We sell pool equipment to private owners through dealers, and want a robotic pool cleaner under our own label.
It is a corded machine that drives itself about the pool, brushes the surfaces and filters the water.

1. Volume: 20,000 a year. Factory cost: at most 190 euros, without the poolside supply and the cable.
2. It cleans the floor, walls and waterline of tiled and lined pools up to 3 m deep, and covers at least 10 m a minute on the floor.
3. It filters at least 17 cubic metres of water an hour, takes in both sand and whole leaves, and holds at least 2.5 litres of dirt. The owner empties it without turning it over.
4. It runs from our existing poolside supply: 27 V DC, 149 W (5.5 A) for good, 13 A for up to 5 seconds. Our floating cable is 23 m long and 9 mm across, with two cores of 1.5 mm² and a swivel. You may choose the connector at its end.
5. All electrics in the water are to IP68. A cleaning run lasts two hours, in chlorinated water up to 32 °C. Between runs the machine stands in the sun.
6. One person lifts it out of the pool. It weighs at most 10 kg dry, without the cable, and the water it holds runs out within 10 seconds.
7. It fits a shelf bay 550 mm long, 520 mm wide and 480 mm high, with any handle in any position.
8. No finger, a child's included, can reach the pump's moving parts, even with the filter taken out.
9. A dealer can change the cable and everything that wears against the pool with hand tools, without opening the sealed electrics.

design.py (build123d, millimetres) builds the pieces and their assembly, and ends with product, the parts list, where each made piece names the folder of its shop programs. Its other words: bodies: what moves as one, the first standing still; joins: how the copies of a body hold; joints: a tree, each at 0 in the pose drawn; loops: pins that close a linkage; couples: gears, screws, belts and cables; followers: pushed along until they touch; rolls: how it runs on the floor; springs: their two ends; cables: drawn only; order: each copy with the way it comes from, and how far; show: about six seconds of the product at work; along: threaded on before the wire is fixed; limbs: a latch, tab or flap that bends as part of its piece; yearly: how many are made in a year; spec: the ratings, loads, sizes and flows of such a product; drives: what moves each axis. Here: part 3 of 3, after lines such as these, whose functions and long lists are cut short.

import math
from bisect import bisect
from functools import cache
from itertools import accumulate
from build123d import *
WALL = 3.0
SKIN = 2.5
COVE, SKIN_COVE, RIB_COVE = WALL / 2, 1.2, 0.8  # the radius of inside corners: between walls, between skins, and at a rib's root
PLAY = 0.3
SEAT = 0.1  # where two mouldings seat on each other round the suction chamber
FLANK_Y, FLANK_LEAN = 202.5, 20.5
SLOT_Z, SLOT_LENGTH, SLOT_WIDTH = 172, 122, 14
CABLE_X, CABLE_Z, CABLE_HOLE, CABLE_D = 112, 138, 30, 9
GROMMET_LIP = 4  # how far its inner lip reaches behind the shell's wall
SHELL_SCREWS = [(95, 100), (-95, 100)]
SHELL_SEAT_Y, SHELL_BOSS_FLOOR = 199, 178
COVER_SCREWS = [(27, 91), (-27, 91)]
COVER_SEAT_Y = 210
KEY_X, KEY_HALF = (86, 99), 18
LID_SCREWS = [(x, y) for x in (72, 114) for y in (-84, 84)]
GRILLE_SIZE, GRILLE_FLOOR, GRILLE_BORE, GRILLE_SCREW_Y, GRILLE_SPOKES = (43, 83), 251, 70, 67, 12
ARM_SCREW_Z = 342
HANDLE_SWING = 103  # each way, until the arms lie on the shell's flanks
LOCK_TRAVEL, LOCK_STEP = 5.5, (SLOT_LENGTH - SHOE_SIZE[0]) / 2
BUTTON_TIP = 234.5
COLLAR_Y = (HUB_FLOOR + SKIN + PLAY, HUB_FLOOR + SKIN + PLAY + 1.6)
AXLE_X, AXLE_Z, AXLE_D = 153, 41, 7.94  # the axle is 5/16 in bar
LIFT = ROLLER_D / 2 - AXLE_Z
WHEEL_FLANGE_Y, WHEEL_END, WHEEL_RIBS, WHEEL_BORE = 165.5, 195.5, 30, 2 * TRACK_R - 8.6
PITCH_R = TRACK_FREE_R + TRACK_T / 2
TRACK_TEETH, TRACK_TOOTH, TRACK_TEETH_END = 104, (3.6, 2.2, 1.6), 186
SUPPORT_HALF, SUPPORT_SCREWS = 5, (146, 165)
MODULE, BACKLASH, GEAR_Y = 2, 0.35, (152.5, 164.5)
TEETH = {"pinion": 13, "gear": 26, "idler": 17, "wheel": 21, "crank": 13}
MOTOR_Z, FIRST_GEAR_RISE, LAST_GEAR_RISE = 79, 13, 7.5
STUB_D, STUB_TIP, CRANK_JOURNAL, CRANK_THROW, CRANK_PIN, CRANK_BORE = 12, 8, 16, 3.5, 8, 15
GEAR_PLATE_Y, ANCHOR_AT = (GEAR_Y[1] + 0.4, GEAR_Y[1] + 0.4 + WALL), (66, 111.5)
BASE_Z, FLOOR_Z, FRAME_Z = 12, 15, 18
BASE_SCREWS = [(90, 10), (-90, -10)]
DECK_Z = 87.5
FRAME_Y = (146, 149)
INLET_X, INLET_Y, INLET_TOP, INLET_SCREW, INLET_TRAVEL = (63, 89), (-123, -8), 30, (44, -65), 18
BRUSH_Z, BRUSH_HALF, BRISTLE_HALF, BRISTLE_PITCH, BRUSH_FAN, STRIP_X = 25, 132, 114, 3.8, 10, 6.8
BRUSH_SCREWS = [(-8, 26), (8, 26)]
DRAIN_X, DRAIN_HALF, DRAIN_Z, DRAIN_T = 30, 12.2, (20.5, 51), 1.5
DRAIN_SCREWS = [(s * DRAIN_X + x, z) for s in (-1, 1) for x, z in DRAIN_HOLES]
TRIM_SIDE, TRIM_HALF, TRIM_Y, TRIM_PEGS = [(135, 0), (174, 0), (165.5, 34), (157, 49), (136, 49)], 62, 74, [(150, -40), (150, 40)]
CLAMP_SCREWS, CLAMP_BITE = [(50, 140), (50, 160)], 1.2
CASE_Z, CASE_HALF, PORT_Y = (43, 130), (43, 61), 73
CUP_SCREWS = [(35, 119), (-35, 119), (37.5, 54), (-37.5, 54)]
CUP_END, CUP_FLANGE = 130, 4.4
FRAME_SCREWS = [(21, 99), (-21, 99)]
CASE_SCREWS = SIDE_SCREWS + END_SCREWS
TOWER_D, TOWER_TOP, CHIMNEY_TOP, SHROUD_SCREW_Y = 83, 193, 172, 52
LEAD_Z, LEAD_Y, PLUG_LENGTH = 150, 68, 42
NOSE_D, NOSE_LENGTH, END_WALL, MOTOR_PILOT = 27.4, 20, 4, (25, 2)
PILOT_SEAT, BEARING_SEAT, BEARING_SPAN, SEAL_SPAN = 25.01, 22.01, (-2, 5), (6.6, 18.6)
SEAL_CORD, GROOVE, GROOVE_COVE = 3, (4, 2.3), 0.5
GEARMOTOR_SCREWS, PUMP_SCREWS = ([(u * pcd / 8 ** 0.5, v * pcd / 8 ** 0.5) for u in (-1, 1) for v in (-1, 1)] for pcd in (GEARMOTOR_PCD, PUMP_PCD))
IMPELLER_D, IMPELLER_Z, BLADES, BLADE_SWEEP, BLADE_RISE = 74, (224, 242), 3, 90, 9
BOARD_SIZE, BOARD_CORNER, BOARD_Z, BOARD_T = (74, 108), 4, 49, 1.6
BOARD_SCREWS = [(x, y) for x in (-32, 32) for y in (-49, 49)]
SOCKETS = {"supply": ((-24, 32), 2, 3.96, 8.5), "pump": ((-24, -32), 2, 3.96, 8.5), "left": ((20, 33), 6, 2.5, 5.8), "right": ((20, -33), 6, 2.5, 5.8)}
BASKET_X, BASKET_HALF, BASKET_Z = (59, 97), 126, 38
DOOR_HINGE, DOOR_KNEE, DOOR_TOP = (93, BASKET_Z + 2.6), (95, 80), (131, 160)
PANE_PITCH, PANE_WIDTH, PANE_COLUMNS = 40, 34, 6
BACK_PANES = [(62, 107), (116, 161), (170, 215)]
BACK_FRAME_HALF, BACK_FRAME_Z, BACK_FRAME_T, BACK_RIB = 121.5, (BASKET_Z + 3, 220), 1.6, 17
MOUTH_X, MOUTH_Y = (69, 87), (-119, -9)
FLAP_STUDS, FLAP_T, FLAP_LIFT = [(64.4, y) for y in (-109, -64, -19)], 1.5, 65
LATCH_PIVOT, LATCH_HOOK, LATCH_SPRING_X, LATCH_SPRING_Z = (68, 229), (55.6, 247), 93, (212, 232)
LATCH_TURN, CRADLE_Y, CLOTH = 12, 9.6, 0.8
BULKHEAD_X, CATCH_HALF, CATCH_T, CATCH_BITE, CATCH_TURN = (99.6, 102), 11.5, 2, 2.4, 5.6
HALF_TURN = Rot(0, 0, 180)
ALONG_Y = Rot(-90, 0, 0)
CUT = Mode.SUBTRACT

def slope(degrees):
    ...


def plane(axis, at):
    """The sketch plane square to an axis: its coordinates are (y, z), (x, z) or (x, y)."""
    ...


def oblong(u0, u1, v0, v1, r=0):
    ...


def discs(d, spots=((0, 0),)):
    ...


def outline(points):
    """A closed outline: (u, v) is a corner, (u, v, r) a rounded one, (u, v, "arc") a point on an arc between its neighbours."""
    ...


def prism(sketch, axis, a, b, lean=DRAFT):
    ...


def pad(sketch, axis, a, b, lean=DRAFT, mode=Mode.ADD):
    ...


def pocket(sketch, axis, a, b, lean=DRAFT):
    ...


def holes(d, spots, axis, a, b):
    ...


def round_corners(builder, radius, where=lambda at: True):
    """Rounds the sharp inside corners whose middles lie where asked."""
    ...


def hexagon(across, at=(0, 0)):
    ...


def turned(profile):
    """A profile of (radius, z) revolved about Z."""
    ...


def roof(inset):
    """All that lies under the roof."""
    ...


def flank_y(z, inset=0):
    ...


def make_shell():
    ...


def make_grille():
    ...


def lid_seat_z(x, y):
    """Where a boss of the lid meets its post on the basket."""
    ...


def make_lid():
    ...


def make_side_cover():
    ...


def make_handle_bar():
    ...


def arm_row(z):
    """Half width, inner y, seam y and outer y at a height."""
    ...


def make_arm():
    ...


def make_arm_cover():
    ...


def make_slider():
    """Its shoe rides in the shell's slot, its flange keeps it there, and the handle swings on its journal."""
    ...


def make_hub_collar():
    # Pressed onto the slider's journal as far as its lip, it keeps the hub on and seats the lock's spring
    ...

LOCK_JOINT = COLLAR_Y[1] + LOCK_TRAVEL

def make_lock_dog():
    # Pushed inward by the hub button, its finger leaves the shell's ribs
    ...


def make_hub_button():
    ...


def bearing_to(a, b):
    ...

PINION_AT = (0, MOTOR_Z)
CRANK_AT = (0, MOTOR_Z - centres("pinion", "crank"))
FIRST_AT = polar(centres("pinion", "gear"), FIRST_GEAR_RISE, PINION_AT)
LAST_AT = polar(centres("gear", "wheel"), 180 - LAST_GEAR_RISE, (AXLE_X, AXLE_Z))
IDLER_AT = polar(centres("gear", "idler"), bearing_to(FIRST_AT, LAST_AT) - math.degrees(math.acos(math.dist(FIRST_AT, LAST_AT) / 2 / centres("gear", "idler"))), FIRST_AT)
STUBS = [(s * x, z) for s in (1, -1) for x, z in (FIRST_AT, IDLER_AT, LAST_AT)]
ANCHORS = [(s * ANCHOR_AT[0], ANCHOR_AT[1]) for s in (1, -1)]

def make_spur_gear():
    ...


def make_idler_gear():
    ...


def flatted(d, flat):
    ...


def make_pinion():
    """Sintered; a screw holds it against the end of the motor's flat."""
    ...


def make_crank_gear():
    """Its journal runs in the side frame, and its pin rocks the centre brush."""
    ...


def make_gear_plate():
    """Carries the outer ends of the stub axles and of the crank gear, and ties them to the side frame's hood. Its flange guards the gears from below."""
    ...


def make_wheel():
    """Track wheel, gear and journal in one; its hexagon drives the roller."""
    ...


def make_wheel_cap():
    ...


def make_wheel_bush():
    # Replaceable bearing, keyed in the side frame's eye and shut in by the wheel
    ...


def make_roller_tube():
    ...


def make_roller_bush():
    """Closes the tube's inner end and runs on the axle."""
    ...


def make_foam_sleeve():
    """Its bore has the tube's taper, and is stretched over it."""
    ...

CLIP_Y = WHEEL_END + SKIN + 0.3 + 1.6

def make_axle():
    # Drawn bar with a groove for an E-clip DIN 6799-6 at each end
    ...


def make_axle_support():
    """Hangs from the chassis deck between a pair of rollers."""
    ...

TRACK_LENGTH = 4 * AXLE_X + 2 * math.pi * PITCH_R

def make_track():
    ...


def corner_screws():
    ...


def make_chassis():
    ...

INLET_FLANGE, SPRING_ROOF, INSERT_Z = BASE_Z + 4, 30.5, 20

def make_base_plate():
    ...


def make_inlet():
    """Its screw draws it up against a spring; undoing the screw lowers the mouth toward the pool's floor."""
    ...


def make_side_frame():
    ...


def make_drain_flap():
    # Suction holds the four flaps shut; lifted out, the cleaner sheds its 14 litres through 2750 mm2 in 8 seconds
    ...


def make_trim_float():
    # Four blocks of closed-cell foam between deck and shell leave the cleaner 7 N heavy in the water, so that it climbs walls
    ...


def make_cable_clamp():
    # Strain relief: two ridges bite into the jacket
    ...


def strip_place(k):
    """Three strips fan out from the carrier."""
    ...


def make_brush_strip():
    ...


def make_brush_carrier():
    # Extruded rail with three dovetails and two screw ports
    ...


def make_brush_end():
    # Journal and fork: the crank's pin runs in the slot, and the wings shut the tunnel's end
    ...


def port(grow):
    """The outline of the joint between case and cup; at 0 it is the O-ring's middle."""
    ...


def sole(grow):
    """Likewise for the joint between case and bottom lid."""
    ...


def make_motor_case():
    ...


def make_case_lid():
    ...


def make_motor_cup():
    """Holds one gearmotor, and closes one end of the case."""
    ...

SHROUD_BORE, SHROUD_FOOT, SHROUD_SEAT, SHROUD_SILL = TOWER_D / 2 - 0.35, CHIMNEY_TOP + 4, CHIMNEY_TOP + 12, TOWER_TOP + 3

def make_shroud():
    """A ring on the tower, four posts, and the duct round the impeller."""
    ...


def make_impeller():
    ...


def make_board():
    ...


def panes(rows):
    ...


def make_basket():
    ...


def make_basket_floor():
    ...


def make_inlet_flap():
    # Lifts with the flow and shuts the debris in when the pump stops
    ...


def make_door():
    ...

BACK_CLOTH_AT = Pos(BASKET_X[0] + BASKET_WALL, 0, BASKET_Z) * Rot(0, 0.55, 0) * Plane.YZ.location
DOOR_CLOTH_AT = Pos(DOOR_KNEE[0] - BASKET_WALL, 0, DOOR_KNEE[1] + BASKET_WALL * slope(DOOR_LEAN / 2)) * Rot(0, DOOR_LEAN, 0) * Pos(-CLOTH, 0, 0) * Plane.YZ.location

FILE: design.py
def cloth_outline(low, high, grow=0):
    half = (PANE_COLUMNS - 1) / 2 * PANE_PITCH + PANE_WIDTH / 2 + 2.5 + grow
    return oblong(-half, half, low - grow, high + grow, 2 + grow)


def cloth(low, high):
    with BuildPart() as sheet:
        with BuildSketch():
            add(cloth_outline(low, high))
        extrude(amount=CLOTH)
    return sheet.part


BACK_CLOTH_SPAN = BACK_PANES[0][0] - BASKET_Z - 3, BACK_PANES[-1][1] - BASKET_Z + 3


def make_back_cloth():
    return cloth(*BACK_CLOTH_SPAN)


def make_back_frame():
    # The cloth is welded to its flat side on the bench, and its ribs carry the filter's pressure from floor to roof
    (low, high), face = (z - BASKET_Z for z in BACK_FRAME_Z), CLOTH + BACK_FRAME_T
    rows = [(z0 - BASKET_Z, z1 - BASKET_Z) for z0, z1 in BACK_PANES]
    side = outline([(low + 1, face - 0.5), (low + 34, BACK_RIB), (high - 34, BACK_RIB), (high - 5, face - 0.5)])
    with BuildPart() as frame:
        pad(oblong(-BACK_FRAME_HALF, BACK_FRAME_HALF, low, high, 3) - panes(rows), "z", 0, face, 0)
        pocket(cloth_outline(*BACK_CLOTH_SPAN, PLAY), "z", 0, CLOTH, 0)
        for k in range(1, PANE_COLUMNS):
            u = (k - PANE_COLUMNS / 2) * PANE_PITCH
            add(prism(oblong(u - 1.15, u + 1.15, low, high), "z", face - 0.5, BACK_RIB, 0.55) & prism(side, "x", u - 2, u + 2, 0))
        for (_, top), (foot, _) in zip(rows, rows[1:]):
            pad(oblong(2 - BACK_FRAME_HALF, BACK_FRAME_HALF - 2, (top + foot) / 2 - 0.9, (top + foot) / 2 + 0.9), "z", face, BACK_RIB - 6, 0.55)
    return frame.part


def make_door_cloth():
    return cloth(0.8, 83)


def hook_underside():
    """From the foot of the latch's stem out along the lead-in to the hook's tip."""
    (px, pz), (hook_x, hook_z) = LATCH_PIVOT, LATCH_HOOK
    return [(px - 4.1, pz - 1.25), (px - 4.9, hook_z - 4.2, SKIN_COVE), (px - 7, hook_z - 4.2), (hook_x, hook_z - 1)]

def make_latch():
    """A rocker: pressing its key draws the hook from under the shell's edge."""
    (px, pz), hook_z, (key0, key1) = LATCH_PIVOT, LATCH_HOOK[1], KEY_X
    low, top = pz - 1.25, pz + 2.05
    with BuildPart() as latch:
        add(prism(oblong(key0, key1, -KEY_HALF, KEY_HALF, 5.5), "z", low, 255) & roof(-0.8))
        pad(oblong(px - 4, key0 + 2, -8, 8), "z", low, top, 0)
        # The spring holds this fin against the lid
        add(prism(oblong(key0 - 4, key0 - 1.6, -7, 7), "z", low, 255) & roof(SKIN + 0.15))
        pad(discs(4, [LATCH_PIVOT]), "y", -CRADLE_Y - 2, CRADLE_Y + 2, 0)
        add(prism(outline(hook_underside() + [LATCH_HOOK, (px - 1.6, hook_z), (px - 1.1, top, COVE), (px + 3, top), (px + 3, low)]), "y", -8, 8, 0) & prism(oblong(40, 80, -7.8, 7.8), "z", low, 250, 0.6))
        add(prism(oblong(key0 + 1.8, key1 - 1.8, 1.8 - KEY_HALF, KEY_HALF - 1.8, 3.7), "z", low - 1, 255) & roof(1.6), mode=CUT)
        round_corners(latch, 1, lambda at: at.X > key0 + 1 and at.Z > LATCH_SPRING_Z[1])
        for y in (-3, 3):
            add(prism(oblong(key0 + 1, key1 - 1, y - 0.9, y + 0.9), "z", 250, LATCH_SPRING_Z[1]) & roof(0.5))
        round_corners(latch, RIB_COVE, lambda at: at.X > key0 + 1 and at.Z > LATCH_SPRING_Z[1] + 0.1)
        round_corners(latch, 0.7, lambda at: abs(at.Y) < 1 and key0 - 5 < at.X < key0 + 1)
    return latch.part


# ---------------------------------------------------------------- bought parts


def pan_screw(d, length, head, high, point, washer=0):
    with BuildPart() as screw:
        flange = [(washer / 2, 0), (washer / 2, 1), (head / 2, 1)] if washer else [(head / 2, 0), (head / 2, high * 0.55)]
        add(turned([(0, -length), (0.1 * d if point > 1 else d / 2 - point, -length), (d / 2, point - length), (d / 2, 0), *flange, (head * 0.33, high), (0, high)]))
        with BuildSketch(plane("z", high)):
            Rectangle(d * 0.9, d * 0.22)
            Rectangle(d * 0.22, d * 0.9)
        extrude(amount=-high * 0.5, mode=CUT)
    return screw.part


def make_tapping_screw(d, length):
    return pan_screw(d, length, 1.9 * d, 0.83 * d, 0.8 * d)


def make_ring(bore, outside, width):
    with BuildPart() as ring:
        with BuildSketch():
            Circle(outside / 2)
            Circle(bore / 2, mode=CUT)
        extrude(amount=width)
    return ring.part


def make_insert():
    with BuildPart() as insert:
        pad(discs(5) - discs(4), "z", 0, -6, 0)
    return insert.part


def make_clip():
    with BuildPart() as clip:
        with BuildSketch():
            Circle(6)
            Circle(3, mode=CUT)
            add(outline([(0, 2.6), (3, 2.6), (7, 4), (7, -4), (3, -2.6), (0, -2.6)]), mode=CUT)
        extrude(amount=0.7)
    return clip.part


def make_o_ring(path):
    """As it lies in its groove, but as high as the free cord, not squeezed."""
    with BuildPart() as ring:
        with BuildSketch():
            add(path(1.7))
            add(path(-1.7), mode=CUT)
        extrude(amount=SEAL_CORD)
        fillet([e for e in ring.edges() if e.bounding_box().size.Z < 0.1], 1.4)
    return ring.part


def motor_body(profile, screws, thread):
    """A motor's outside, with its mounting face at z = 0 and its shaft toward +Z."""
    r, high = MOTOR_PILOT[0] / 2, MOTOR_PILOT[1]
    with BuildPart() as motor:
        add(turned([(4.1, -20), (4.1, high - 0.7), (9.3, high - 0.7), (9.3, high), (r, high), (r, 0), *profile, (0, profile[-1][1]), (0, -20)]))
        holes(thread, screws, "z", 0, -8)
    return motor.part


def make_gearmotor():
    return motor_body([(21, 0), (21, -32), (19, -32), (19, -76), (17, -76), (17, -85, 2)], GEARMOTOR_SCREWS, 4)


def make_pump_motor():
    return motor_body([(31.5, 0, 2), (31.5, -88, 3), (12, -88), (12, -92)], PUMP_SCREWS, 5)


def motor_shaft(length, flat):
    """8 mm, with a flat and an M4 hole in its end."""
    with BuildPart() as shaft:
        add(turned([(0, -19), (4, -19), (4, length - 0.5), (3.5, length), (0, length)]))
        pocket(oblong(3, 5, -5, 5), "z", length - flat, length, 0)
        holes(4, [(0, 0)], "z", length, length - SHAFT_THREAD)
    return shaft.part


GEARMOTOR_FACE, PUMP_FACE = CUP_END - END_WALL, TOWER_TOP - END_WALL
DRIVE_SHAFT, PUMP_SHAFT, SHAFT_THREAD = GEAR_Y[1] - 0.3 - GEARMOTOR_FACE, IMPELLER_Z[1] - WALL - PUMP_FACE, 12


def make_lead_socket():
    """M16 x 1.5 into the case, M18 x 1 for the plug's collar; its keyed bore holds two pins."""
    with BuildPart() as socket:
        add(turned([(0, -8), (8, -8), (8, 0), (9, 0), (9, 15), (0, 15)]))
        pad(hexagon(20), "z", 0, 4, 0)
        pocket(flatted(12.1, 5.05), "z", 15, 6, 0)
        holes(2.8, [(-2, 0), (2, 0)], "z", -8, -3)
    return socket.part


def make_lead_plug():
    with BuildPart() as plug:
        add(turned([(0, 15), (9, 15), (9, 6), (12, 6), (12, 20), (9, 21), (9, 32), (6, PLUG_LENGTH), (CABLE_D / 2, PLUG_LENGTH), (CABLE_D / 2, 28), (0, 28)]))
        pad(flatted(12, 5), "z", 15, 7, 0)
    return plug.part


def make_grommet():
    r, wall = CABLE_HOLE / 2, WALL + 0.1
    with BuildPart() as grommet:
        add(turned([(CABLE_D / 2, -wall - 2), (r - 1, -wall - 2), (r + GROMMET_LIP, -wall - 1), (r + GROMMET_LIP, -wall), (r, -wall), (r, 0), (20, 0), (20, 1.5), (14, 2.8, "arc"), (CABLE_D / 2 + 2, 3.4), (CABLE_D / 2, 3.4)]))
    return grommet.part


def socket_size_on_board(poles, pitch, depth):
    return poles * pitch + 2.4, depth


def make_socket(poles, pitch, depth):
    w, d = socket_size_on_board(poles, pitch, depth)
    with BuildPart() as socket:
        pad(oblong(-w / 2, w / 2, -d / 2, d / 2), "z", 0, 7, 0)
        pocket(oblong(0.8 - w / 2, w / 2 - 0.8, 0.8 - d / 2, d / 2 - 0.8) + oblong(-1, 1, 0, d), "z", 2, 7, 0)
    return socket.part


def make_plug(poles, pitch, depth):
    w, d = socket_size_on_board(poles, pitch, depth)
    with BuildPart() as plug:
        pad(oblong(0.78 - w / 2, w / 2 - 0.78, 0.78 - d / 2, d / 2 - 0.78) + oblong(-1, 1, 0, d / 2), "z", 2, 11, 0)
    return plug.part


def make_blanking_plug():
    with BuildPart() as plug:
        add(turned([(0, 1.2), (10, 1.2), (10, 0), (8.25, 0), (8.2, -6), (7.8, -7), (6.8, -7), (7, 0), (0, 0)]))
    return plug.part


def make_hinge_pin():
    with BuildPart() as pin:
        add(turned([(0, 0), (0.8, 0), (1, 0.2), (1, 9.8), (0.8, 10), (0, 10)]))
    return pin.part


# Coil springs: wire, outside diameter, active coils, free length, fitted length
SPRINGS = {"inlet": (0.9, 12.4, 6, 32, SPRING_ROOF - INLET_FLANGE - SKIN), "lock": (1.2, 21, 4, 34, BUTTON_TIP - 6.5 - COLLAR_Y[1]),
           "latch": (0.7, 8, 8, 27, LATCH_SPRING_Z[1] - LATCH_SPRING_Z[0])}


def coil(name):
    wire, outside, _, _, fitted = SPRINGS[name]
    return make_ring(outside - 2 * wire, outside, fitted)


def make_inlet_spring():
    return coil("inlet")


def make_lock_spring():
    return coil("lock")


def make_latch_spring():
    return coil("latch")


# ---------------------------------------------------------------- assembly


def mesh_phase(a, a_at, a_phase, b, b_at):
    """Where the first tooth of gear b stands when it meshes with gear a."""
    way = bearing_to(a_at, b_at)
    return way + 180 - (180 - (way - a_phase) * TEETH[a]) / TEETH[b]


def on_flank(at, phase=0):
    return Pos(at[0], 0, at[1]) * ALONG_Y * Rot(0, 0, -phase)


BODY = Pos(0, 0, LIFT)
CRANK_PHASE = 90
PINION_PHASE = mesh_phase("crank", CRANK_AT, CRANK_PHASE, "pinion", PINION_AT)


def in_track(phase, s):
    """Of the wheel's turns that mesh with its gear, the one that puts its ribs between the track's teeth."""
    pitch, step, middle = TRACK_LENGTH / TRACK_TEETH, 360 / WHEEL_RIBS, TRACK_LENGTH / 4
    gap = 90 - 90 * s + s * math.degrees((pitch / 2 - middle % pitch) / PITCH_R)
    return min((phase + k * 360 / TEETH["wheel"] for k in range(TEETH["wheel"])), key=lambda turn: abs((turn - gap + step / 2) % step - step / 2))


def gear_row(s):
    """Places of first gear, idler, last gear and wheel toward one end."""
    row, last = [], ("pinion", PINION_AT, PINION_PHASE)
    for kind, (x, z) in (("gear", FIRST_AT), ("idler", IDLER_AT), ("gear", LAST_AT), ("wheel", (AXLE_X, AXLE_Z))):
        last = kind, (s * x, z), mesh_phase(*last, kind, (s * x, z))
        row.append(on_flank(last[1], in_track(last[2], s) if kind == "wheel" else last[2]))
    return row


def facing(axis, at, spots, way=1):
    """Places on a plane, with their own Z along (1) or against (-1) its axis."""
    turn = {"x": Rot(0, 90 * way, 0), "y": Rot(-90 * way, 0, 0), "z": Rot(90 - 90 * way, 0, 0)}[axis]
    return [Pos(plane(axis, at).from_local_coords(spot)) * turn for spot in spots]


def once(*places):
    return [BODY * place for place in places]


def twice(*places):
    return once(*places, *(HALF_TURN * place for place in places))


ROWS = gear_row(1), gear_row(-1)
WHEELS = twice(ROWS[0][3], ROWS[1][3])
DRIVES = twice(on_flank(PINION_AT))
PINIONS = twice(on_flank(PINION_AT, PINION_PHASE))
AXLE_ENDS = twice(on_flank((AXLE_X, AXLE_Z)), on_flank((-AXLE_X, AXLE_Z)))
HUBS = twice(on_flank((0, SLOT_Z)))
PAIR = twice(Pos())
NOSES = [place * Pos(0, 0, CUP_END) for place in DRIVES] + once(Pos(0, 0, TOWER_TOP))
GROMMET_AT = Pos(CABLE_X, flank_y(CABLE_Z), CABLE_Z) * Rot(FLANK_LEAN - 90, 0, 0)
BOARD_TOP = BOARD_Z + BOARD_T
ENDS = [(0, 1), (0, -1)]


def on_board(*names):
    return [BODY * Pos(*SOCKETS[name][0], BOARD_TOP) for name in names]


if __name__ == "__main__":
    cover, frame, arm, arm_cover = make_side_cover(), make_side_frame(), make_arm(), make_arm_cover()
    slider, collar, dog, button, lock_spring = make_slider(), make_hub_collar(), make_lock_dog(), make_hub_button(), make_lock_spring()
    gear, idler, pinion, wheel, wheel_cap, wheel_bush = make_spur_gear(), make_idler_gear(), make_pinion(), make_wheel(), make_wheel_cap(), make_wheel_bush()
    tube, roller_bush, sleeve, axle, support, track = make_roller_tube(), make_roller_bush(), make_foam_sleeve(), make_axle(), make_axle_support(), make_track()
    inlet, inlet_spring, strip, brush_end = make_inlet(), make_inlet_spring(), make_brush_strip(), make_brush_end()
    drain_flap, trim_float, cup, gear_plate, back_frame = make_drain_flap(), make_trim_float(), make_motor_cup(), make_gear_plate(), make_back_frame()
    basket, floor, flap, door, lid = make_basket(), make_basket_floor(), make_inlet_flap(), make_door(), make_lid()
    back_cloth, door_cloth, latch, latch_spring = make_back_cloth(), make_door_cloth(), make_latch(), make_latch_spring()
    gearmotor, gearmotor_shaft = make_gearmotor(), motor_shaft(DRIVE_SHAFT, GEARMOTOR_FACE + DRIVE_SHAFT - GEAR_Y[0])
    inner_ring, outer_ring, lip_seal, port_ring = make_ring(8, 12.5, 7), make_ring(12.6, 22, 7), make_ring(7.9, 22.15, 6), make_o_ring(port)
    washer, clip, insert, hinge_pin = make_ring(8.4, 16, 1.6), make_clip(), make_insert(), make_hinge_pin()
    small, short, medium, long, large = (make_tapping_screw(*size) for size in ((2.9, 13), (2.9, 9.5), (3.5, 13), (3.5, 16), (4.2, 16)))
    gear_screw, inlet_screw, pinion_screw = pan_screw(3.5, 13, 6.6, 3, 2.8, 11), pan_screw(4, 20, 8, 3.1, 0.5), pan_screw(4, 10, 7.6, 3.1, 0.5, 12)
    gearmotor_screw, pump_screw = pan_screw(4, 10, 7, 2.6, 0.5), pan_screw(5, 10, 8.5, 3.3, 0.6)
    power_socket, power_plug = make_socket(*SOCKETS["supply"][1:]), make_plug(*SOCKETS["supply"][1:])
    motor_socket, motor_plug = make_socket(*SOCKETS["left"][1:]), make_plug(*SOCKETS["left"][1:])

    assembly = Compound(children=[
        BODY * make_chassis(),  # Chassis-1
        BODY * make_base_plate(),  # Base plate-1
        BODY * make_shell(),  # Shell-1
        BODY * make_grille(),  # Grille-1
        *[place * frame for place in PAIR],  # Side frame
        *[place * cover for place in PAIR],  # Side cover
        *[place * drain_flap for place in twice(*[Pos(x, FRAME_Y[1] + DRAIN_T, 0) * Plane.XZ.location for x in (-DRAIN_X, DRAIN_X)])],  # Drain flap
        *[place * trim_float for place in twice(*[Pos(0, v * TRIM_Y, DECK_Z + WALL) for _, v in ENDS])],  # Trim float
        BODY * make_cable_clamp(),  # Cable clamp-1
        BODY * GROMMET_AT * make_grommet(),  # Grommet-1
        *[place * inlet for place in PAIR],  # Inlet
        *[place * inlet_spring for place in twice(Pos(*INLET_SCREW, INLET_FLANGE + SKIN))],  # Inlet spring
        *[place * inlet_screw for place in twice(*facing("z", INLET_FLANGE, [INLET_SCREW], -1))],  # Inlet screw
        *[place * insert for place in twice(*facing("z", INSERT_Z, [INLET_SCREW], -1))],  # Inlet nut
        BODY * make_brush_carrier(),  # Brush carrier-1
        *[BODY * strip_place(k) * strip for k in (-1, 0, 1)],  # Brush strip
        *[place * brush_end for place in PAIR],  # Brush end
        BODY * HALF_TURN * on_flank(CRANK_AT, CRANK_PHASE) * make_crank_gear(),  # Crank gear-1
        BODY * facing("y", GEAR_Y[0] - PLAY, [CRANK_AT])[0] * make_blanking_plug(),  # Blanking plug-1
        *[place * pinion for place in PINIONS],  # Pinion
        *[place * Pos(0, 0, GEAR_Y[1]) * pinion_screw for place in PINIONS],  # Pinion screw
        *[place * gear for place in twice(ROWS[0][0], ROWS[0][2], ROWS[1][0], ROWS[1][2])],  # Spur gear
        *[place * idler for place in twice(ROWS[0][1], ROWS[1][1])],  # Idler gear
        *[place * gear_plate for place in PAIR],  # Gear plate
        *[place * wheel for place in WHEELS],  # Wheel
        *[place * wheel_cap for place in WHEELS],  # Wheel cap
        *[place * tube for place in WHEELS],  # Roller tube
        *[place * roller_bush for place in WHEELS],  # Roller bush
        *[place * sleeve for place in WHEELS],  # Foam sleeve
        *[place * wheel_bush for place in AXLE_ENDS],  # Wheel bush
        *[place * axle for place in twice(on_flank((AXLE_X, AXLE_Z)))],  # Axle
        *[place * support for place in PAIR],  # Axle support
        *[place * Pos(0, 0, CLIP_Y - 1.6) * washer for place in AXLE_ENDS],  # Axle washer
        *[place * Pos(0, 0, CLIP_Y + 0.1) * clip for place in AXLE_ENDS],  # Axle clip
        *[place * track for place in PAIR],  # Track
        BODY * make_motor_case(),  # Motor case-1
        BODY * make_case_lid(),  # Case lid-1
        *[place * cup for place in PAIR],  # Motor cup
        BODY * Pos(0, 0, CASE_Z[0] - GROOVE[1] - 0.35) * make_o_ring(sole),  # Lid O-ring-1
        *[place * port_ring for place in twice(Pos(0, PORT_Y + GROOVE[1] + 0.35, 0) * Plane.XZ.location)],  # Cup O-ring
        *[place * Pos(0, 0, GEARMOTOR_FACE) * gearmotor for place in DRIVES],  # Gearmotor
        *[place * Pos(0, 0, GEARMOTOR_FACE) * gearmotor_shaft for place in PINIONS],  # Gearmotor shaft
        BODY * Pos(0, 0, PUMP_FACE) * make_pump_motor(),  # Pump motor-1
        BODY * Pos(0, 0, PUMP_FACE) * motor_shaft(PUMP_SHAFT, IMPELLER_Z[1] - WALL - IMPELLER_Z[0]),  # Pump shaft-1
        *[place * Pos(0, 0, BEARING_SPAN[0]) * outer_ring for place in NOSES],  # Bearing outer ring
        *[place * Pos(0, 0, BEARING_SPAN[0]) * inner_ring for place in NOSES],  # Bearing inner ring
        *[place * Pos(0, 0, z) * lip_seal for place in NOSES for z in (SEAL_SPAN[0], sum(SEAL_SPAN) / 2)],  # Lip seal
        BODY * make_impeller(),  # Impeller-1
        BODY * Pos(0, 0, IMPELLER_Z[1]) * pan_screw(4, 12, 8, 3.1, 0.5),  # Impeller screw-1
        BODY * make_shroud(),  # Shroud-1
        BODY * facing("y", LEAD_Y, [(0, LEAD_Z)])[0] * make_lead_socket(),  # Lead socket-1
        BODY * facing("y", LEAD_Y, [(0, LEAD_Z)])[0] * make_lead_plug(),  # Lead plug-1
        BODY * Pos(0, 0, BOARD_Z) * make_board(),  # Control board-1
        *[place * power_socket for place in on_board("supply", "pump")],  # Power socket
        *[place * power_plug for place in on_board("supply", "pump")],  # Power plug
        *[place * motor_socket for place in on_board("left", "right")],  # Motor socket
        *[place * motor_plug for place in on_board("left", "right")],  # Motor plug
        *[place * basket for place in PAIR],  # Basket
        *[place * floor for place in PAIR],  # Basket floor
        *[place * flap for place in twice(Pos(0, 0, BASKET_Z))],  # Inlet flap
        *[place * door for place in PAIR],  # Door
        *[place * hinge_pin for place in twice(*facing("y", BASKET_HALF - 10, [DOOR_HINGE]), *facing("y", 10 - BASKET_HALF, [DOOR_HINGE], -1))],  # Hinge pin
        *[place * back_cloth for place in twice(BACK_CLOTH_AT)],  # Back cloth
        *[place * back_frame for place in twice(BACK_CLOTH_AT)],  # Back frame
        *[place * door_cloth for place in twice(DOOR_CLOTH_AT)],  # Door cloth
        *[place * lid for place in PAIR],  # Lid
        *[place * latch for place in PAIR],  # Latch
        *[place * latch_spring for place in twice(Pos(LATCH_SPRING_X, 0, LATCH_SPRING_Z[0]))],  # Latch spring
        BODY * make_handle_bar(),  # Handle bar-1
        *[place * arm for place in PAIR],  # Arm
        *[place * arm_cover for place in PAIR],  # Arm cover
        *[place * slider for place in PAIR],  # Slider
        *[place * collar for place in HUBS],  # Hub collar
        *[place * dog for place in PAIR],  # Lock dog
        *[place * button for place in HUBS],  # Hub button
        *[place * Pos(0, 0, COLLAR_Y[1]) * lock_spring for place in HUBS],  # Lock spring
        *[place * medium for place in once(*facing("z", BASE_Z + 1.2, BASE_SCREWS, -1))],  # Base screw
        *[place * medium for place in once(*facing("z", BASE_Z, corner_screws(), -1))],  # Corner screw
        *[place * medium for place in twice(*facing("z", DECK_Z + WALL, [(x, 0) for x in SUPPORT_SCREWS]))],  # Support screw
        *[place * long for place in twice(*facing("y", FRAME_Y[1], FRAME_SCREWS))],  # Frame screw
        *[place * gear_screw for place in twice(*facing("y", GEAR_PLATE_Y[1], STUBS + ANCHORS))],  # Gear screw
        *[place * large for place in twice(*facing("y", SHELL_SEAT_Y, SHELL_SCREWS))],  # Shell screw
        *[place * small for place in twice(*facing("y", COVER_SEAT_Y + 2, COVER_SCREWS))],  # Cover screw
        *[place * medium for place in once(*facing("z", GRILLE_FLOOR + SKIN, [(0, v * GRILLE_SCREW_Y) for _, v in ENDS]))],  # Grille screw
        *[place * medium for place in once(*facing("y", FRAME_Y[1], CLAMP_SCREWS))],  # Clamp screw
        *[place * short for place in twice(*facing("y", FRAME_Y[1] + DRAIN_T, DRAIN_SCREWS))],  # Drain screw
        *[place * small for place in twice(*facing("y", BRUSH_HALF + WALL, BRUSH_SCREWS))],  # Brush screw
        *[place * long for place in twice(*facing("y", PORT_Y + CUP_FLANGE, CUP_SCREWS))],  # Cup screw
        *[place * medium for place in once(*facing("z", CASE_Z[0] - 4.4, CASE_SCREWS, -1))],  # Case screw
        *[place * Pos(u, v, CUP_END) * gearmotor_screw for place in DRIVES for u, v in GEARMOTOR_SCREWS],  # Gearmotor screw
        *[place * pump_screw for place in once(*facing("z", TOWER_TOP, PUMP_SCREWS))],  # Pump screw
        *[place * medium for place in once(*facing("z", SHROUD_SEAT + WALL, [(0, v * SHROUD_SCREW_Y) for _, v in ENDS]))],  # Shroud screw
        *[place * short for place in once(*facing("z", BOARD_TOP, BOARD_SCREWS))],  # Board screw
        *[place * short for place in twice(*[facing("z", lid_seat_z(*at) - 2, [at], -1)[0] for at in LID_SCREWS])],  # Lid screw
        *[place * small for place in twice(*facing("y", arm_row(ARM_SCREW_Z)[2] - 14.5, [(0, ARM_SCREW_Z)], -1))],  # Arm screw
        *[place * small for place in twice(*facing("y", LOCK_JOINT - SKIN, [(0, SLOT_Z)], -1))],  # Lock screw
    ])


# ---------------------------------------------------------------- product

WHITE, MAGENTA, GREY, DARK, BLUE = "#e9eaec plastic", "#ad1f48 plastic", "#8f9193 plastic", "#2f3032 plastic", "#3f7098 plastic"


def made(name, material, finish, **more):
    return {name: {"folder": name.lower().replace(" ", "_"), "material": material, "finish": finish, **more}}


def tapped(d, pitch, spots, top, depth):
    return [{"male": False, "d": d, "pitch": pitch, "from": [u, v, top], "to": [u, v, top - depth]} for u, v in spots]


def n(name, *numbers):
    return [f"{name}-{k}" for k in numbers]


def every(name, count, first=1):
    return n(name, *range(first, first + count))


def put(copies, way=None, travel=40, **more):
    return {"put": copies, **({"from": list(way), "travel": travel} if way else {}), **more}


UP, DOWN = (0, 0, 1), (0, 0, -1)
SIDES = [(1, 1, "left"), (2, -1, "right")]
ENDS_OF = [(1, 1, "front"), (2, -1, "rear")]
GEARMOTOR = "DC gear motor 42 mm 24 V 20 W, 36:1, 85 rpm 1.6 N m, with Hall encoder, 110 C thermal cut-out and long 8 mm shaft"
PUMP_MOTOR = "DC pump motor 63 mm 24 V 80 W, 2800 rpm 0.22 N m, with 130 C thermal cut-out and long 8 mm shaft"
STAINLESS = {"material": "stainless steel 316", "finish": "stainless steel"}


def special_screw(name, d, pitch, length, grams):
    return {"bought": name, **STAINLESS, "grams": grams, "threads": [{"male": True, "d": d, "pitch": pitch, "from": [0, 0, 0], "to": [0, 0, -length]}]}


PIECES = {
    **made("Shell", "ASA", WHITE), **made("Lid", "ASA", WHITE), **made("Grille", "ASA", MAGENTA), **made("Side cover", "ASA", MAGENTA),
    **made("Handle bar", "ASA", WHITE), **made("Arm", "ASA", WHITE), **made("Arm cover", "ASA", MAGENTA), **made("Hub button", "ASA", WHITE),
    **made("Slider", "PBT-GF30", GREY), **made("Hub collar", "acetal (POM)", GREY), **made("Lock dog", "acetal (POM)", GREY),
    **made("Chassis", "ABS", WHITE), **made("Base plate", "ABS", WHITE), **made("Inlet", "ABS", WHITE), **made("Side frame", "ABS", "#55575a plastic"),
    **made("Gear plate", "PBT-GF30", GREY), **made("Axle support", "ABS", DARK), **made("Cable clamp", "ABS", GREY), **made("Trim float", "foam", "white foam"),
    **made("Drain flap", "rubber EPDM", "black rubber"), **made("Inlet flap", "rubber EPDM", "black rubber"), **made("Track", "rubber EPDM", "#8f9193 rubber"),
    **made("Brush carrier", "PVC", GREY), **made("Brush strip", "TPE", BLUE), **made("Brush end", "acetal (POM)", GREY),
    # No nylon runs in the water, where it would swell and bind; the water lubricates acetal on acetal
    **made("Pinion", "sintered stainless steel", "stainless steel"), **made("Spur gear", "acetal (POM)", DARK), **made("Idler gear", "acetal (POM)", DARK), **made("Crank gear", "acetal (POM)", DARK),
    **made("Wheel", "acetal (POM)", DARK), **made("Wheel cap", "acetal (POM)", GREY), **made("Wheel bush", "HDPE", DARK),
    **made("Roller tube", "PP", DARK), **made("Roller bush", "acetal (POM)", DARK), **made("Foam sleeve", "foam", "#4d80a6 foam"),
    **made("Axle", "stainless steel 316", "stainless steel"),
    **made("Motor case", "PBT-GF30", "#b4b6b9 plastic", threads=[{"male": False, "d": 16, "pitch": 1.5, "from": [0, LEAD_Y, LEAD_Z], "to": [0, LEAD_Y - 10, LEAD_Z]}]),
    **made("Case lid", "PBT-GF30", "#b4b6b9 plastic"), **made("Motor cup", "PBT-GF30", "#b4b6b9 plastic"),
    **made("Shroud", "ABS", "#b4b6b9 plastic"), **made("Impeller", "PBT-GF30", DARK), **made("Control board", "FR4", "green"),
    **made("Basket", "PP", BLUE), **made("Basket floor", "PP", GREY, set=True), **made("Back frame", "PP", BLUE), **made("Door", "PP", BLUE), **made("Latch", "acetal (POM)", DARK),
    **made("Back cloth", "felt", "#b9b9b6 felt"), **made("Door cloth", "felt", "#b9b9b6 felt"),
    **made("Inlet spring", "stainless steel 304", "stainless steel"), **made("Lock spring", "stainless steel 304", "stainless steel"),
    **made("Latch spring", "stainless steel 304", "stainless steel"),
    "Gearmotor": {"bought": GEARMOTOR, "material": "steel", "finish": "zinc steel", "grams": 520, "threads": tapped(4, 0.7, GEARMOTOR_SCREWS, 0, 8)},
    "Gearmotor shaft": {"bought": GEARMOTOR, **STAINLESS, "grams": 25, "threads": tapped(4, 0.7, [(0, 0)], DRIVE_SHAFT, SHAFT_THREAD)},
    "Pump motor": {"bought": PUMP_MOTOR, "material": "steel", "finish": "zinc steel", "grams": 1150, "threads": tapped(5, 0.8, PUMP_SCREWS, 0, 8)},
    "Pump shaft": {"bought": PUMP_MOTOR, **STAINLESS, "grams": 30, "threads": tapped(4, 0.7, [(0, 0)], PUMP_SHAFT, SHAFT_THREAD)},
    "Bearing outer ring": {"bought": "BEARING 608"}, "Bearing inner ring": {"bought": "BEARING 608"},
    "Lip seal": {"bought": "shaft lip seal 8x22x6 FKM, stainless spring", "material": "rubber FKM", "finish": "black rubber", "grams": 3},
    "Lid O-ring": {"bought": "O-ring 128x3 EPDM", "material": "rubber EPDM", "finish": "black rubber", "grams": 4},
    "Cup O-ring": {"bought": "O-ring 74x3 EPDM", "material": "rubber EPDM", "finish": "black rubber", "grams": 2},
    "Grommet": {"bought": "cable grommet EPDM, 30 mm hole, 9 mm cable", "material": "rubber EPDM", "finish": "black rubber", "grams": 7},
    "Blanking plug": {"bought": "blanking plug EPDM, 16 mm hole", "material": "rubber EPDM", "finish": "black rubber", "grams": 1},
    "Lead socket": {"bought": "panel socket IP68, 2 poles 15 A, keyed, M16x1.5 with sealing ring and two potted leads", "material": "PA6", "finish": DARK, "grams": 12,
                    "threads": [{"male": True, "d": 16, "pitch": 1.5, "from": [0, 0, 0], "to": [0, 0, -8]}, {"male": True, "d": 18, "pitch": 1, "from": [0, 0, 5], "to": [0, 0, 15]}]},
    "Lead plug": {"bought": "cable plug IP68, 2 poles 15 A, keyed, with O-ring and screw collar M18x1, moulded onto the floating cable", "material": "PA6", "finish": DARK, "grams": 18,
                  "threads": [{"male": False, "d": 18, "pitch": 1, "from": [0, 0, 6], "to": [0, 0, 15]}]},
    "Power socket": {"bought": "JST VH header, 2 poles, 10 A", "material": "PA6", "finish": "white plastic", "grams": 1},
    "Power plug": {"bought": "JST VH plug, 2 poles, 10 A", "material": "PA6", "finish": "white plastic", "grams": 1},
    "Motor socket": {"bought": "JST XH header, 6 poles, 3 A", "material": "PA6", "finish": "white plastic", "grams": 1},
    "Motor plug": {"bought": "JST XH plug, 6 poles, 3 A", "material": "PA6", "finish": "white plastic", "grams": 1},
    "Gear screw": special_screw("washer-head tapping screw 3.5x13, A4", 3.5, -1.575, 13, 2),
    "Pinion screw": special_screw("washer-head screw M4x10 with locking patch, A4", 4, 0.7, 10, 2),
    "Impeller screw": special_screw("pan screw M4x12 with locking patch, A4", 4, 0.7, 12, 2),
    "Gearmotor screw": special_screw("self-sealing cheese-head screw M4x10 with O-ring and locking patch, A4", 4, 0.7, 10, 2),
    "Pump screw": special_screw("self-sealing cheese-head screw M5x10 with O-ring and locking patch, A4", 5, 0.8, 10, 3),
    "Hinge pin": {"bought": "grooved pin ISO 8740 2x10, A4", **STAINLESS, "grams": 0.3},
    **{name: {"bought": size, **STAINLESS} for size, names in {
        "TAPPING 2.9x9.5": ["Board screw", "Lid screw", "Drain screw"],
        "TAPPING 2.9x13": ["Cover screw", "Brush screw", "Arm screw", "Lock screw"],
        "TAPPING 3.5x13": ["Base screw", "Corner screw", "Support screw", "Grille screw", "Clamp screw", "Shroud screw", "Case screw"],
        "TAPPING 3.5x16": ["Frame screw", "Cup screw"],
        "TAPPING 4.2x16": ["Shell screw"], "ISO7045 M4x20": ["Inlet screw"], "INSERT M4x6": ["Inlet nut"],
        "ISO7089 M8": ["Axle washer"], "DIN6799 6": ["Axle clip"]}.items() for name in names},
}

bodies, joints, joins, couples, followers, springs, limbs = {"frame": []}, [], [], [], [], [], []


def raised(x, y, z):
    return [x, y, z + LIFT]


def moving(name, kind, copies, at, axis, on="frame", **more):
    bodies[name] = copies
    joints.append({"name": name, "type": kind, "on": on, "moves": name, "at": raised(*at), "axis": list(axis), **more})


def pressed(first, second, how="press"):
    joins.extend([a, b, how] for a, b in zip(first, second))


# Each track: gearmotor, pinion, and toward each end a gear, an idler, a gear and the wheel
for k, s, side in SIDES:
    rows = []
    for j, e in ((1, s), (2, -s)):
        end, w = "front" if e > 0 else "rear", 2 * k - 2 + j
        row = [(f"{side} {end} first gear", "gear", f"Spur gear-{2 * w - 1}", FIRST_AT), (f"{side} {end} idler", "idler", f"Idler gear-{w}", IDLER_AT),
               (f"{side} {end} last gear", "gear", f"Spur gear-{2 * w}", LAST_AT), (f"{side} track" if e > 0 else f"{side} rear wheel", "wheel", f"Wheel-{w}", (AXLE_X, AXLE_Z))]
        for name, kind, copy, (x, z) in row:
            rollers = [f"{piece}-{w}" for piece in ("Wheel cap", "Roller tube", "Roller bush", "Foam sleeve") if kind == "wheel"]
            moving(name, "hinge", [copy] + rollers, (e * x, s * GEAR_Y[0], z), (0, 1, 0))
        rows.append(row)
    front, rear = rows[::s]
    moving(f"{side} motor", "hinge", [f"Gearmotor shaft-{k}", f"Pinion-{k}", f"Pinion screw-{k}", f"Bearing inner ring-{k}"], (0, s * GEAR_Y[0], MOTOR_Z), (0, 1, 0))
    train = front[::-1] + [(f"{side} motor", "pinion", f"Pinion-{k}", PINION_AT)] + rear
    couples += [{"follows": b[0], "drive": a[0], "ratio": -TEETH[a[1]] / TEETH[b[1]], "between": [b[2], a[2]]} for a, b in zip(train, train[1:])]
    couples.append({"follows": rear[-1][0], "drive": front[-1][0], "between": [rear[-1][2], front[-1][2]], "belt": f"Track-{k}"})

moving("impeller", "hinge", ["Pump shaft-1", "Impeller-1", "Impeller screw-1", "Bearing inner ring-3"], (0, 0, TOWER_TOP), UP)
moving("crank", "hinge", ["Crank gear-1"], (0, -GEAR_Y[0], CRANK_AT[1]), (0, 1, 0))
couples.append({"follows": "crank", "drive": "right motor", "ratio": -TEETH["pinion"] / TEETH["crank"], "between": ["Crank gear-1", "Pinion-2"]})
moving("brush", "hinge", ["Brush carrier-1", *every("Brush strip", 3), *every("Brush end", 2), *every("Brush screw", 4)], (0, 0, BRUSH_Z), (0, 1, 0))

# The two sliders lock singly. Set to opposite ends, they twist the open arms by 12 degrees (5 MPa) and the bar stands diagonally; here both ends slide as one
UNLOCKED = {"left lock": LOCK_TRAVEL, "right lock": LOCK_TRAVEL}

moving("sliders", "slide", every("Slider", 2) + every("Hub collar", 2) + every("Lock spring", 2), (0, 0, SLOT_Z), (1, 0, 0), range=[-LOCK_STEP, LOCK_STEP], after=UNLOCKED, holds_by=["Lock dog-1", "Shell-1"])
# The handle is a float: it swings freely on the sliders' journals and points to the surface, on the floor and on a wall
moving("handle", "hinge", ["Handle bar-1", *(f"{piece}-{k}" for piece in ("Arm", "Arm cover", "Arm screw") for k in (1, 2))], (0, 0, SLOT_Z), (0, 1, 0), "sliders",
       range=[-HANDLE_SWING, HANDLE_SWING], holds_by="load")
for k, s, side in SIDES:
    moving(f"{side} lock", "slide", [f"{piece}-{k}" for piece in ("Hub button", "Lock dog", "Lock screw")], (0, s * LOCK_JOINT, SLOT_Z), (0, -s, 0), "sliders", range=[0, LOCK_TRAVEL])
    springs.append({"copy": f"Lock spring-{k}", "from": ["sliders", raised(0, s * COLLAR_Y[1], SLOT_Z)], "to": [f"{side} lock", raised(0, s * (BUTTON_TIP - 6.5), SLOT_Z)]})

for k, s, end in ENDS_OF:
    x, y = s * INLET_SCREW[0], s * INLET_SCREW[1]
    # The first 12 mm set the inlet's height; undone further, screw and inlet come out for cleaning
    moving(f"{end} inlet screw", "screw", [f"Inlet screw-{k}"], (x, y, INLET_FLANGE), DOWN, pitch=0.7, range=[0, INLET_TRAVEL / 0.7 * 360], comes_out=True, lifted=True)
    moving(f"{end} inlet", "slide", [f"Inlet-{k}"], (x, y, INLET_FLANGE), DOWN, range=[0, INLET_TRAVEL], comes_out=True, lifted=True)
    followers.append({"joint": f"{end} inlet", "between": [f"Inlet-{k}", f"Inlet screw-{k}"], "toward": 1})
    springs.append({"copy": f"Inlet spring-{k}", "from": [f"{end} inlet", raised(x, y, INLET_FLANGE + SKIN)], "to": ["frame", raised(x, y, SPRING_ROOF)]})
    # Seated, a basket is held by its latch; freed, by the hand
    moving(f"{end} basket", "slide", [f"{piece}-{k}" for piece in ("Basket", "Basket floor", "Inlet flap", "Back cloth", "Back frame", "Lid")] + every("Lid screw", 4, 4 * k - 3),
           (s * 80, 0, BASKET_Z), UP, range=[0, 400], comes_out=True, after={f"{end} latch": LATCH_TURN}, holds_by="hand")
    moving(f"{end} latch", "hinge", [f"Latch-{k}"], (s * LATCH_PIVOT[0], 0, LATCH_PIVOT[1]), (0, s, 0), f"{end} basket", range=[0, LATCH_TURN])
    springs.append({"copy": f"Latch spring-{k}", "from": [f"{end} basket", raised(s * LATCH_SPRING_X, 0, LATCH_SPRING_Z[0])],
                    "to": [f"{end} latch", raised(s * LATCH_SPRING_X, 0, LATCH_SPRING_Z[1])]})
    root, level = BULKHEAD_X[1] + 0.6, DOOR_TOP[1] + SEAT + CATCH_T / 2
    limbs.append({"name": f"{end} catch", "of": f"Basket-{k}", "box": [[root, -CATCH_HALF - 0.5, level - 5], [DOOR_TOP[0] + 9, CATCH_HALF + 0.5, level + 2]],
                  "at": raised(s * root, 0, level), "axis": [0, -s, 0], "range": [0, CATCH_TURN]})
    limbs.append({"name": f"{end} flap", "of": f"Inlet flap-{k}", "box": [[MOUTH_X[0] - 1, -BASKET_HALF, -1], [BASKET_X[1], 0, FLAP_T + 1]], "at": raised(s * (MOUTH_X[0] - 1), 0, BASKET_Z + FLAP_T),
                  "axis": [0, -s, 0], "range": [0, FLAP_LIFT]})
    moving(f"{end} door", "hinge", [f"Door-{k}", f"Door cloth-{k}", *every("Hinge pin", 2, 2 * k - 1)], (s * DOOR_HINGE[0], 0, DOOR_HINGE[1]), (0, s, 0), f"{end} basket",
           range=[0, 96], after={f"{end} latch": LATCH_TURN, f"{end} basket": 240, f"{end} catch": CATCH_TURN}, holds_by=[f"Door-{k}", f"Basket-{k}"])

# Caps and roller bushes are push fits that carry no torque: the axle's clips hold the stack together
pressed(every("Wheel cap", 4), every("Wheel", 4))
pressed(every("Roller bush", 4) + every("Foam sleeve", 4), every("Roller tube", 4) * 2)
pressed(["Blanking plug-1"], ["Side frame-1"])
pressed(["Base plate-1"] * 2, every("Side frame", 2), "snap")
# A bearing is pressed onto its shaft by the inner ring; the outer ring then slides into its seat, between shoulder and motor
pressed(every("Bearing inner ring", 3), every("Gearmotor shaft", 2) + ["Pump shaft-1"])
pressed(every("Lip seal", 6), n("Motor cup", 1, 1, 2, 2) + n("Motor case", 1, 1))
pressed(every("Trim float", 4), ["Chassis-1"] * 4)
pressed(every("Basket floor", 2), every("Inlet flap", 2), "stake")
# The knurled nuts are set in hot
pressed(every("Inlet nut", 2), n("Base plate", 1, 1))
pressed(every("Hinge pin", 4), n("Door", 1, 1, 2, 2))
pressed(every("Hub collar", 2), every("Slider", 2))
# The plugs are keyed and held by their own latches
pressed(every("Power plug", 2) + every("Motor plug", 2), every("Power socket", 2) + every("Motor socket", 2))
pressed(every("Power socket", 2) + every("Motor socket", 2), ["Control board-1"] * 4, "solder")
pressed(every("Basket floor", 2), every("Basket", 2), "weld")
pressed(every("Back cloth", 2) + every("Door cloth", 2), every("Back frame", 2) + every("Door", 2), "weld")
# A back frame's rim is welded through the door's opening, along its foot and up both sides; its top lies behind the basket's lip
pressed(every("Back frame", 2), every("Basket", 2), "weld")
# An arm is cemented in its socket, on its shoulder under the float and on its pad at the grip's end, which keep side loads off its neck
pressed(every("Arm", 2), ["Handle bar-1"] * 2, "glue")
pressed(["Grommet-1"], ["Shell-1"], "snap")


def group(name, steps):
    return {"group": name, "steps": steps}


def motor_with_bearing(name, copies, k, out):
    return group(name, [put(copies), put([f"Bearing outer ring-{k}", f"Bearing inner ring-{k}"], out, 60)])


def lip_seals(k, out):
    """They go on last, over a fitting sleeve that covers the shaft's flat."""
    return [put([f"Lip seal-{j}"], out, 50) for j in (2 * k - 1, 2 * k)]


def drive_unit(k, s, side):
    out, back = (0, s, 0), (0, -s, 0)
    return [group(f"{side} drive", [
        put([f"Motor cup-{k}"]), motor_with_bearing(f"{side} gearmotor", [f"Gearmotor-{k}", f"Gearmotor shaft-{k}"], k, out), put([f"@{side} gearmotor"], back, 105),
        put(every("Gearmotor screw", 4, 4 * k - 3), out, 30), *lip_seals(k, out), put([f"Cup O-ring-{k}"], back, 40)]),
        put([f"@{side} drive"], out, 50), put(every("Cup screw", 4, 4 * k - 3), out, 30)]


def flank(k, s, side):
    out, back, wheels = (0, s, 0), (0, -s, 0), (2 * k - 1, 2 * k)
    steps = []
    for w in wheels:
        steps += [group(f"roller {w}", [put([f"Roller tube-{w}"]), put([f"Foam sleeve-{w}"], out, 150), put([f"Roller bush-{w}"], back, 20)]), put([f"@roller {w}"], out, 210)]
    crank = put(["Crank gear-1" if s < 0 else "Blanking plug-1"], out, 40)
    return steps + [
        group(f"{side} frame", [put([f"Side frame-{k}"]), put(n("Wheel bush", *wheels), out, 20), put(every("Drain flap", 2, 2 * k - 1), out, 40),
                                put(every("Drain screw", 4, 4 * k - 3), out, 20)]),
        put([f"@{side} frame"], out, 70), put(every("Frame screw", 2, 2 * k - 1), out, 25), put(n("Corner screw", k, k + 2), DOWN, 20),
        put([f"Pinion-{k}"], out, 20), put([f"Pinion screw-{k}"], out, 20), crank, put(every("Spur gear", 4, 4 * k - 3), out, 20), put(n("Idler gear", *wheels), out, 20),
        put([f"Gear plate-{k}"], out, 45), put(every("Gear screw", 8, 8 * k - 7), out, 20),
        put(n("Wheel", *wheels), out, 85), put([f"Track-{k}"], out, 40), put(n("Wheel cap", *wheels), out, 20), put(n("Axle washer", *wheels), out, 10),
        put(n("Axle clip", 2 * k - 1), (-s, 0, 0), 15), put(n("Axle clip", 2 * k), (-s, 0, 0), 15)]


def filter_basket(k, s, end):
    return [group(f"{end} filter", [
        put([f"Basket-{k}"]), put([f"Latch spring-{k}"], UP, 30), put([f"Latch-{k}"], UP, 30), put([f"Lid-{k}"], UP, 70), put(every("Lid screw", 4, 4 * k - 3), DOWN, 25),
        group(f"{end} back", [put([f"Back frame-{k}"]), put([f"Back cloth-{k}"], (-s, 0, 0), 10)]), put([f"@{end} back"], DOWN, 200),
        group(f"{end} door", [put([f"Door-{k}"]), put([f"Door cloth-{k}"], (-s, 0, 0), 50)]), put([f"@{end} door"], DOWN, 140),
        put([f"Hinge pin-{2 * k - 1}"], (0, s, 0), 20), put([f"Hinge pin-{2 * k}"], (0, -s, 0), 20),
        group(f"{end} floor", [put([f"Basket floor-{k}"]), put([f"Inlet flap-{k}"], UP, 10)]), put([f"@{end} floor"], DOWN, 20)]),
        put([f"@{end} filter"], UP, 240)]


def each(steps, sides):
    return [step for side in sides for step in steps(*side)]


# The motor unit is shut and leak-tested without the cable, whose plug later passes the shell's hole with the grommet behind it; the motors' leads are plugged in before the case is shut
order = [
    put(["Chassis-1"]),
    group("bristle bar", [put(["Brush carrier-1"]), put(every("Brush strip", 3), (0, 1, 0), 270)]), put(["@bristle bar"], DOWN, 40),
    *each(lambda k, s, _: [put([f"Brush end-{k}"], UP, 50), put(every("Brush screw", 2, 2 * k - 1), (0, s, 0), 20)], SIDES),
    group("motor unit", [
        put(["Motor case-1"]), motor_with_bearing("pump", ["Pump motor-1", "Pump shaft-1"], 3, UP), put(["@pump"], DOWN, 210), put(every("Pump screw", 4), UP, 30), *lip_seals(3, UP),
        put(["Lead socket-1"], (0, 1, 0), 20), *each(drive_unit, SIDES),
        group("board", [put(["Control board-1"]), put(every("Power socket", 2) + every("Motor socket", 2), UP, 10), put(every("Power plug", 2) + every("Motor plug", 2), UP, 15)]),
        group("bottom lid", [put(["Case lid-1"]), put(["Lid O-ring-1"], UP, 15), put(["@board"], UP, 15), put(every("Board screw", 4), UP, 15)]),
        put(["@bottom lid"], DOWN, 40), put(every("Case screw", len(CASE_SCREWS)), DOWN, 25),
        put(["Shroud-1"], UP, 80), put(every("Shroud screw", 2), UP, 20), put(["Impeller-1"], UP, 30), put(["Impeller screw-1"], UP, 20)]),
    put(["@motor unit"], UP, 70),
    *each(lambda k, s, end: [group(f"{end} axle", [put([f"Axle support-{k}"]), put([f"Axle-{k}"], (0, 1, 0), 215)]), put([f"@{end} axle"], (s, 0, 0), 70),
                             put(every("Support screw", 2, 2 * k - 1), UP, 20)], ENDS_OF),
    put(every("Trim float", 4), UP, 25), *each(flank, SIDES),
    group("base", [put(["Base plate-1"]), put(every("Inlet nut", 2), DOWN, 20), put(every("Inlet spring", 2), DOWN, 25), put(every("Inlet", 2), DOWN, 30), put(every("Inlet screw", 2), DOWN, 30)]),
    put(["@base"], DOWN, 40), put(every("Base screw", 2), DOWN, 20),
    put(["Lead plug-1"], (0, 1, 0), 15), put(["Cable clamp-1"], (0, -1, 0), 20), put(every("Clamp screw", 2), (0, 1, 0), 20),
    group("top", [
        put(["Shell-1"]), put(["Grommet-1"], (0, 1, slope(FLANK_LEAN)), 20),
        group("handle", [put(["Handle bar-1"]), *each(lambda k, s, _: [put([f"Arm-{k}"], (0, s, 0), 25), put([f"Arm cover-{k}"], (0, s, 0), 40), put([f"Arm screw-{k}"], (0, -s, 0), 25)], SIDES)]),
        put(["@handle"], UP, 120),
        *each(lambda k, s, _: [put([f"Slider-{k}"], (0, -s, 0), 50), put([f"Hub collar-{k}"], (0, s, 0), 30), put([f"Lock dog-{k}"], (0, -s, 0), 50), put([f"Lock spring-{k}"], (0, s, 0), 35),
                               put([f"Hub button-{k}"], (0, s, 0), 30), put([f"Lock screw-{k}"], (0, -s, 0), 60)], SIDES)]),
    put(["@top"], UP, 190), put(["Grille-1"], UP, 25), put(every("Grille screw", 2), UP, 25),
    *each(lambda k, s, _: [put(every("Shell screw", 2, 2 * k - 1), (0, s, 0), 25), put([f"Side cover-{k}"], (0, s, 0), 70), put(every("Cover screw", 2, 2 * k - 1), (0, s, 0), 25)], SIDES),
    *each(filter_basket, ENDS_OF),
]


def cable(d, finish, *way):
    return {"d": d, "finish": finish, "through": [["frame", raised(*at), list(heading)] for at, heading in way]}


PLUG_TOP, INWARD = BOARD_TOP + 11, (0, -math.cos(math.radians(FLANK_LEAN)), -math.sin(math.radians(FLANK_LEAN)))
GROMMET = Vector(CABLE_X, flank_y(CABLE_Z), CABLE_Z)

# Rails. 27 V from the poolside supply, a unit of its own with the start and stop button, which cuts this rail: 5.5 A for good, 13 A for 5 s, then it trips.
#   It comes by the floating cable (2 x 1.5 mm2), through grommet and clamp to the IP68 plug (15 A), J1 (10 A) and fuse F1, 10 A.
#   The 23 m of cable and its swivel are left off outside the grommet
#   5 V, 50 mA, from the board's converter: the pump's gate driver and the 3.3 V regulator.
#   3.3 V, 40 mA: controller, gyroscope, Hall encoders, leak probe.
# Pump motor, 24 V 3.3 A (4.5 A limit): MOSFET Q1, its shunt and amplifier U8, J2, two AWG 16 leads. Left and right gearmotor, 24 V 1.1 A (2.1 A limit): bridges U3 and U4,
#   J3 and J4, one six-core lead each, which also carries the Hall encoder's supply and its two signals. Each motor has its own thermal cut-out. There are no brakes.
# Each lead in the case lies in a loop, so that the lid comes down 45 mm with the board still plugged in.
cables = [cable(CABLE_D, "grey rubber", (GROMMET - Vector(INWARD) * 16, INWARD), (GROMMET + Vector(INWARD) * 6, INWARD), ((76, FRAME_Y[0] - 4.5, LEAD_Z), (-1, 0, 0)),
                ((34, FRAME_Y[0] - 4.5, LEAD_Z), (-1, 0, 0)), ((0, LEAD_Y + PLUG_LENGTH, LEAD_Z), (0, -1, 0)), ((0, LEAD_Y + PLUG_LENGTH - 13, LEAD_Z), (0, -1, 0)))]
for u, colour in ((-2, "brown plastic"), (2, "blue plastic")):
    (x, y), (px, py) = SOCKETS["supply"][0], SOCKETS["pump"][0]
    cables += [cable(2.6, colour, ((u, LEAD_Y - 8, LEAD_Z), (0, -1, 0)), ((u, 47, LEAD_Z - 12), DOWN), ((u - 3, 47, 124), (-0.4, 0, -1)), ((u - 30, 29, 103), (0, -1, -0.4)),
                     ((u - 34, 6, 89), DOWN), ((u - 29, 19, 78), (0.3, 1, 0)), ((x + u, y, PLUG_TOP), DOWN)),
               cable(2.6, colour, ((u + 17, -14, PUMP_FACE - 88), DOWN), ((u + 17, 0, 90), (0, 1, 0)), ((2, u + 15, 90), (-1, 0, 0)), ((-u - 14, -2, 88), (-0.2, -1, -0.1)), ((px - u, py, PLUG_TOP), DOWN))]
for _, s, side in SIDES:
    x, y = SOCKETS[side][0]
    cables.append(cable(3.4, "black plastic", ((-2, s * (GEARMOTOR_FACE - 85), MOTOR_Z), (0, -s, 0)), ((-2, s * 22, MOTOR_Z), (0, -s, 0)), ((13, s * 5, MOTOR_Z), (1, 0, 0)),
                        ((27, s * 18, MOTOR_Z), (0, s, 0)), ((x, y, PLUG_TOP + 3), DOWN), ((x, y, PLUG_TOP), DOWN)))

# At the wheel: 1.6 N m (3.1 at the bridge's limit) and 85 rpm of the gearmotor through 21:13, less the meshes' loss
TRACK_DRIVE = {"rated": 2.3, "peak": 4.4, "speed": 315, "brake": False}

product = {
    "name": "Robotic pool cleaner", "yearly": 20000, "pieces": PIECES, "bodies": bodies, "joins": joins, "joints": joints, "couples": couples,
    "loops": [{"between": ["brush", "crank"], "type": "slot", "at": raised(0, -BRUSH_HALF - 1.5, CRANK_AT[1] + CRANK_THROW), "axis": [0, 1, 0], "along": [0, 0, 1]}],
    "followers": followers, "springs": springs, "limbs": limbs, "cables": cables, "order": order,
    "drives": [{"joint": f"{side} track", "by": [f"Gearmotor-{k}", f"Gearmotor shaft-{k}"], **TRACK_DRIVE} for k, _, side in SIDES]
              + [{"joint": "impeller", "by": ["Pump motor-1", "Pump shaft-1"], "rated": 0.22, "peak": 0.3, "speed": 16800, "brake": False}],
    "rolls": {"along": [1, 0, 0], "wheels": [["left track", "Foam sleeve-1"], ["left rear wheel", "Foam sleeve-2"], ["right rear wheel", "Foam sleeve-3"], ["right track", "Foam sleeve-4"]]},
    "show": [{"move": {"impeller": 360, "front flap": FLAP_LIFT, "rear flap": FLAP_LIFT}, "seconds": 0.4},
             {"move": {"roll": 300, "impeller": 2160}, "seconds": 1.8, "steady": True}, {"move": {"roll": 0, "impeller": 3960}, "seconds": 1.8, "steady": True},
             {"move": {"front flap": 0, "rear flap": 0, "left lock": LOCK_TRAVEL, "right lock": LOCK_TRAVEL, "front latch": LATCH_TURN, "rear latch": LATCH_TURN}, "seconds": 0.4},
             {"move": {"front basket": 270, "rear basket": 240}, "seconds": 1.2}, {"move": {"front basket": 0, "rear basket": 0}, "seconds": 1},
             {"move": {"sliders": LOCK_STEP, "front latch": 0, "rear latch": 0}, "seconds": 0.5}, {"move": {"left lock": 0, "right lock": 0, "handle": 80}, "seconds": 0.7}],
    "spec": {"size": [391, 469, None], "grams": 9000, "volts": 27, "watts": 149, "ip": 68,
             "flows": [{"of": "water", "bar": 0.1, "in": raised(sum(INLET_X) / 2, INLET_SCREW[1], BASE_Z + 3), "out": raised(20, 5, GRILLE_FLOOR + 5), "open": {"front flap": FLAP_LIFT}, "bore": 8}]},
}
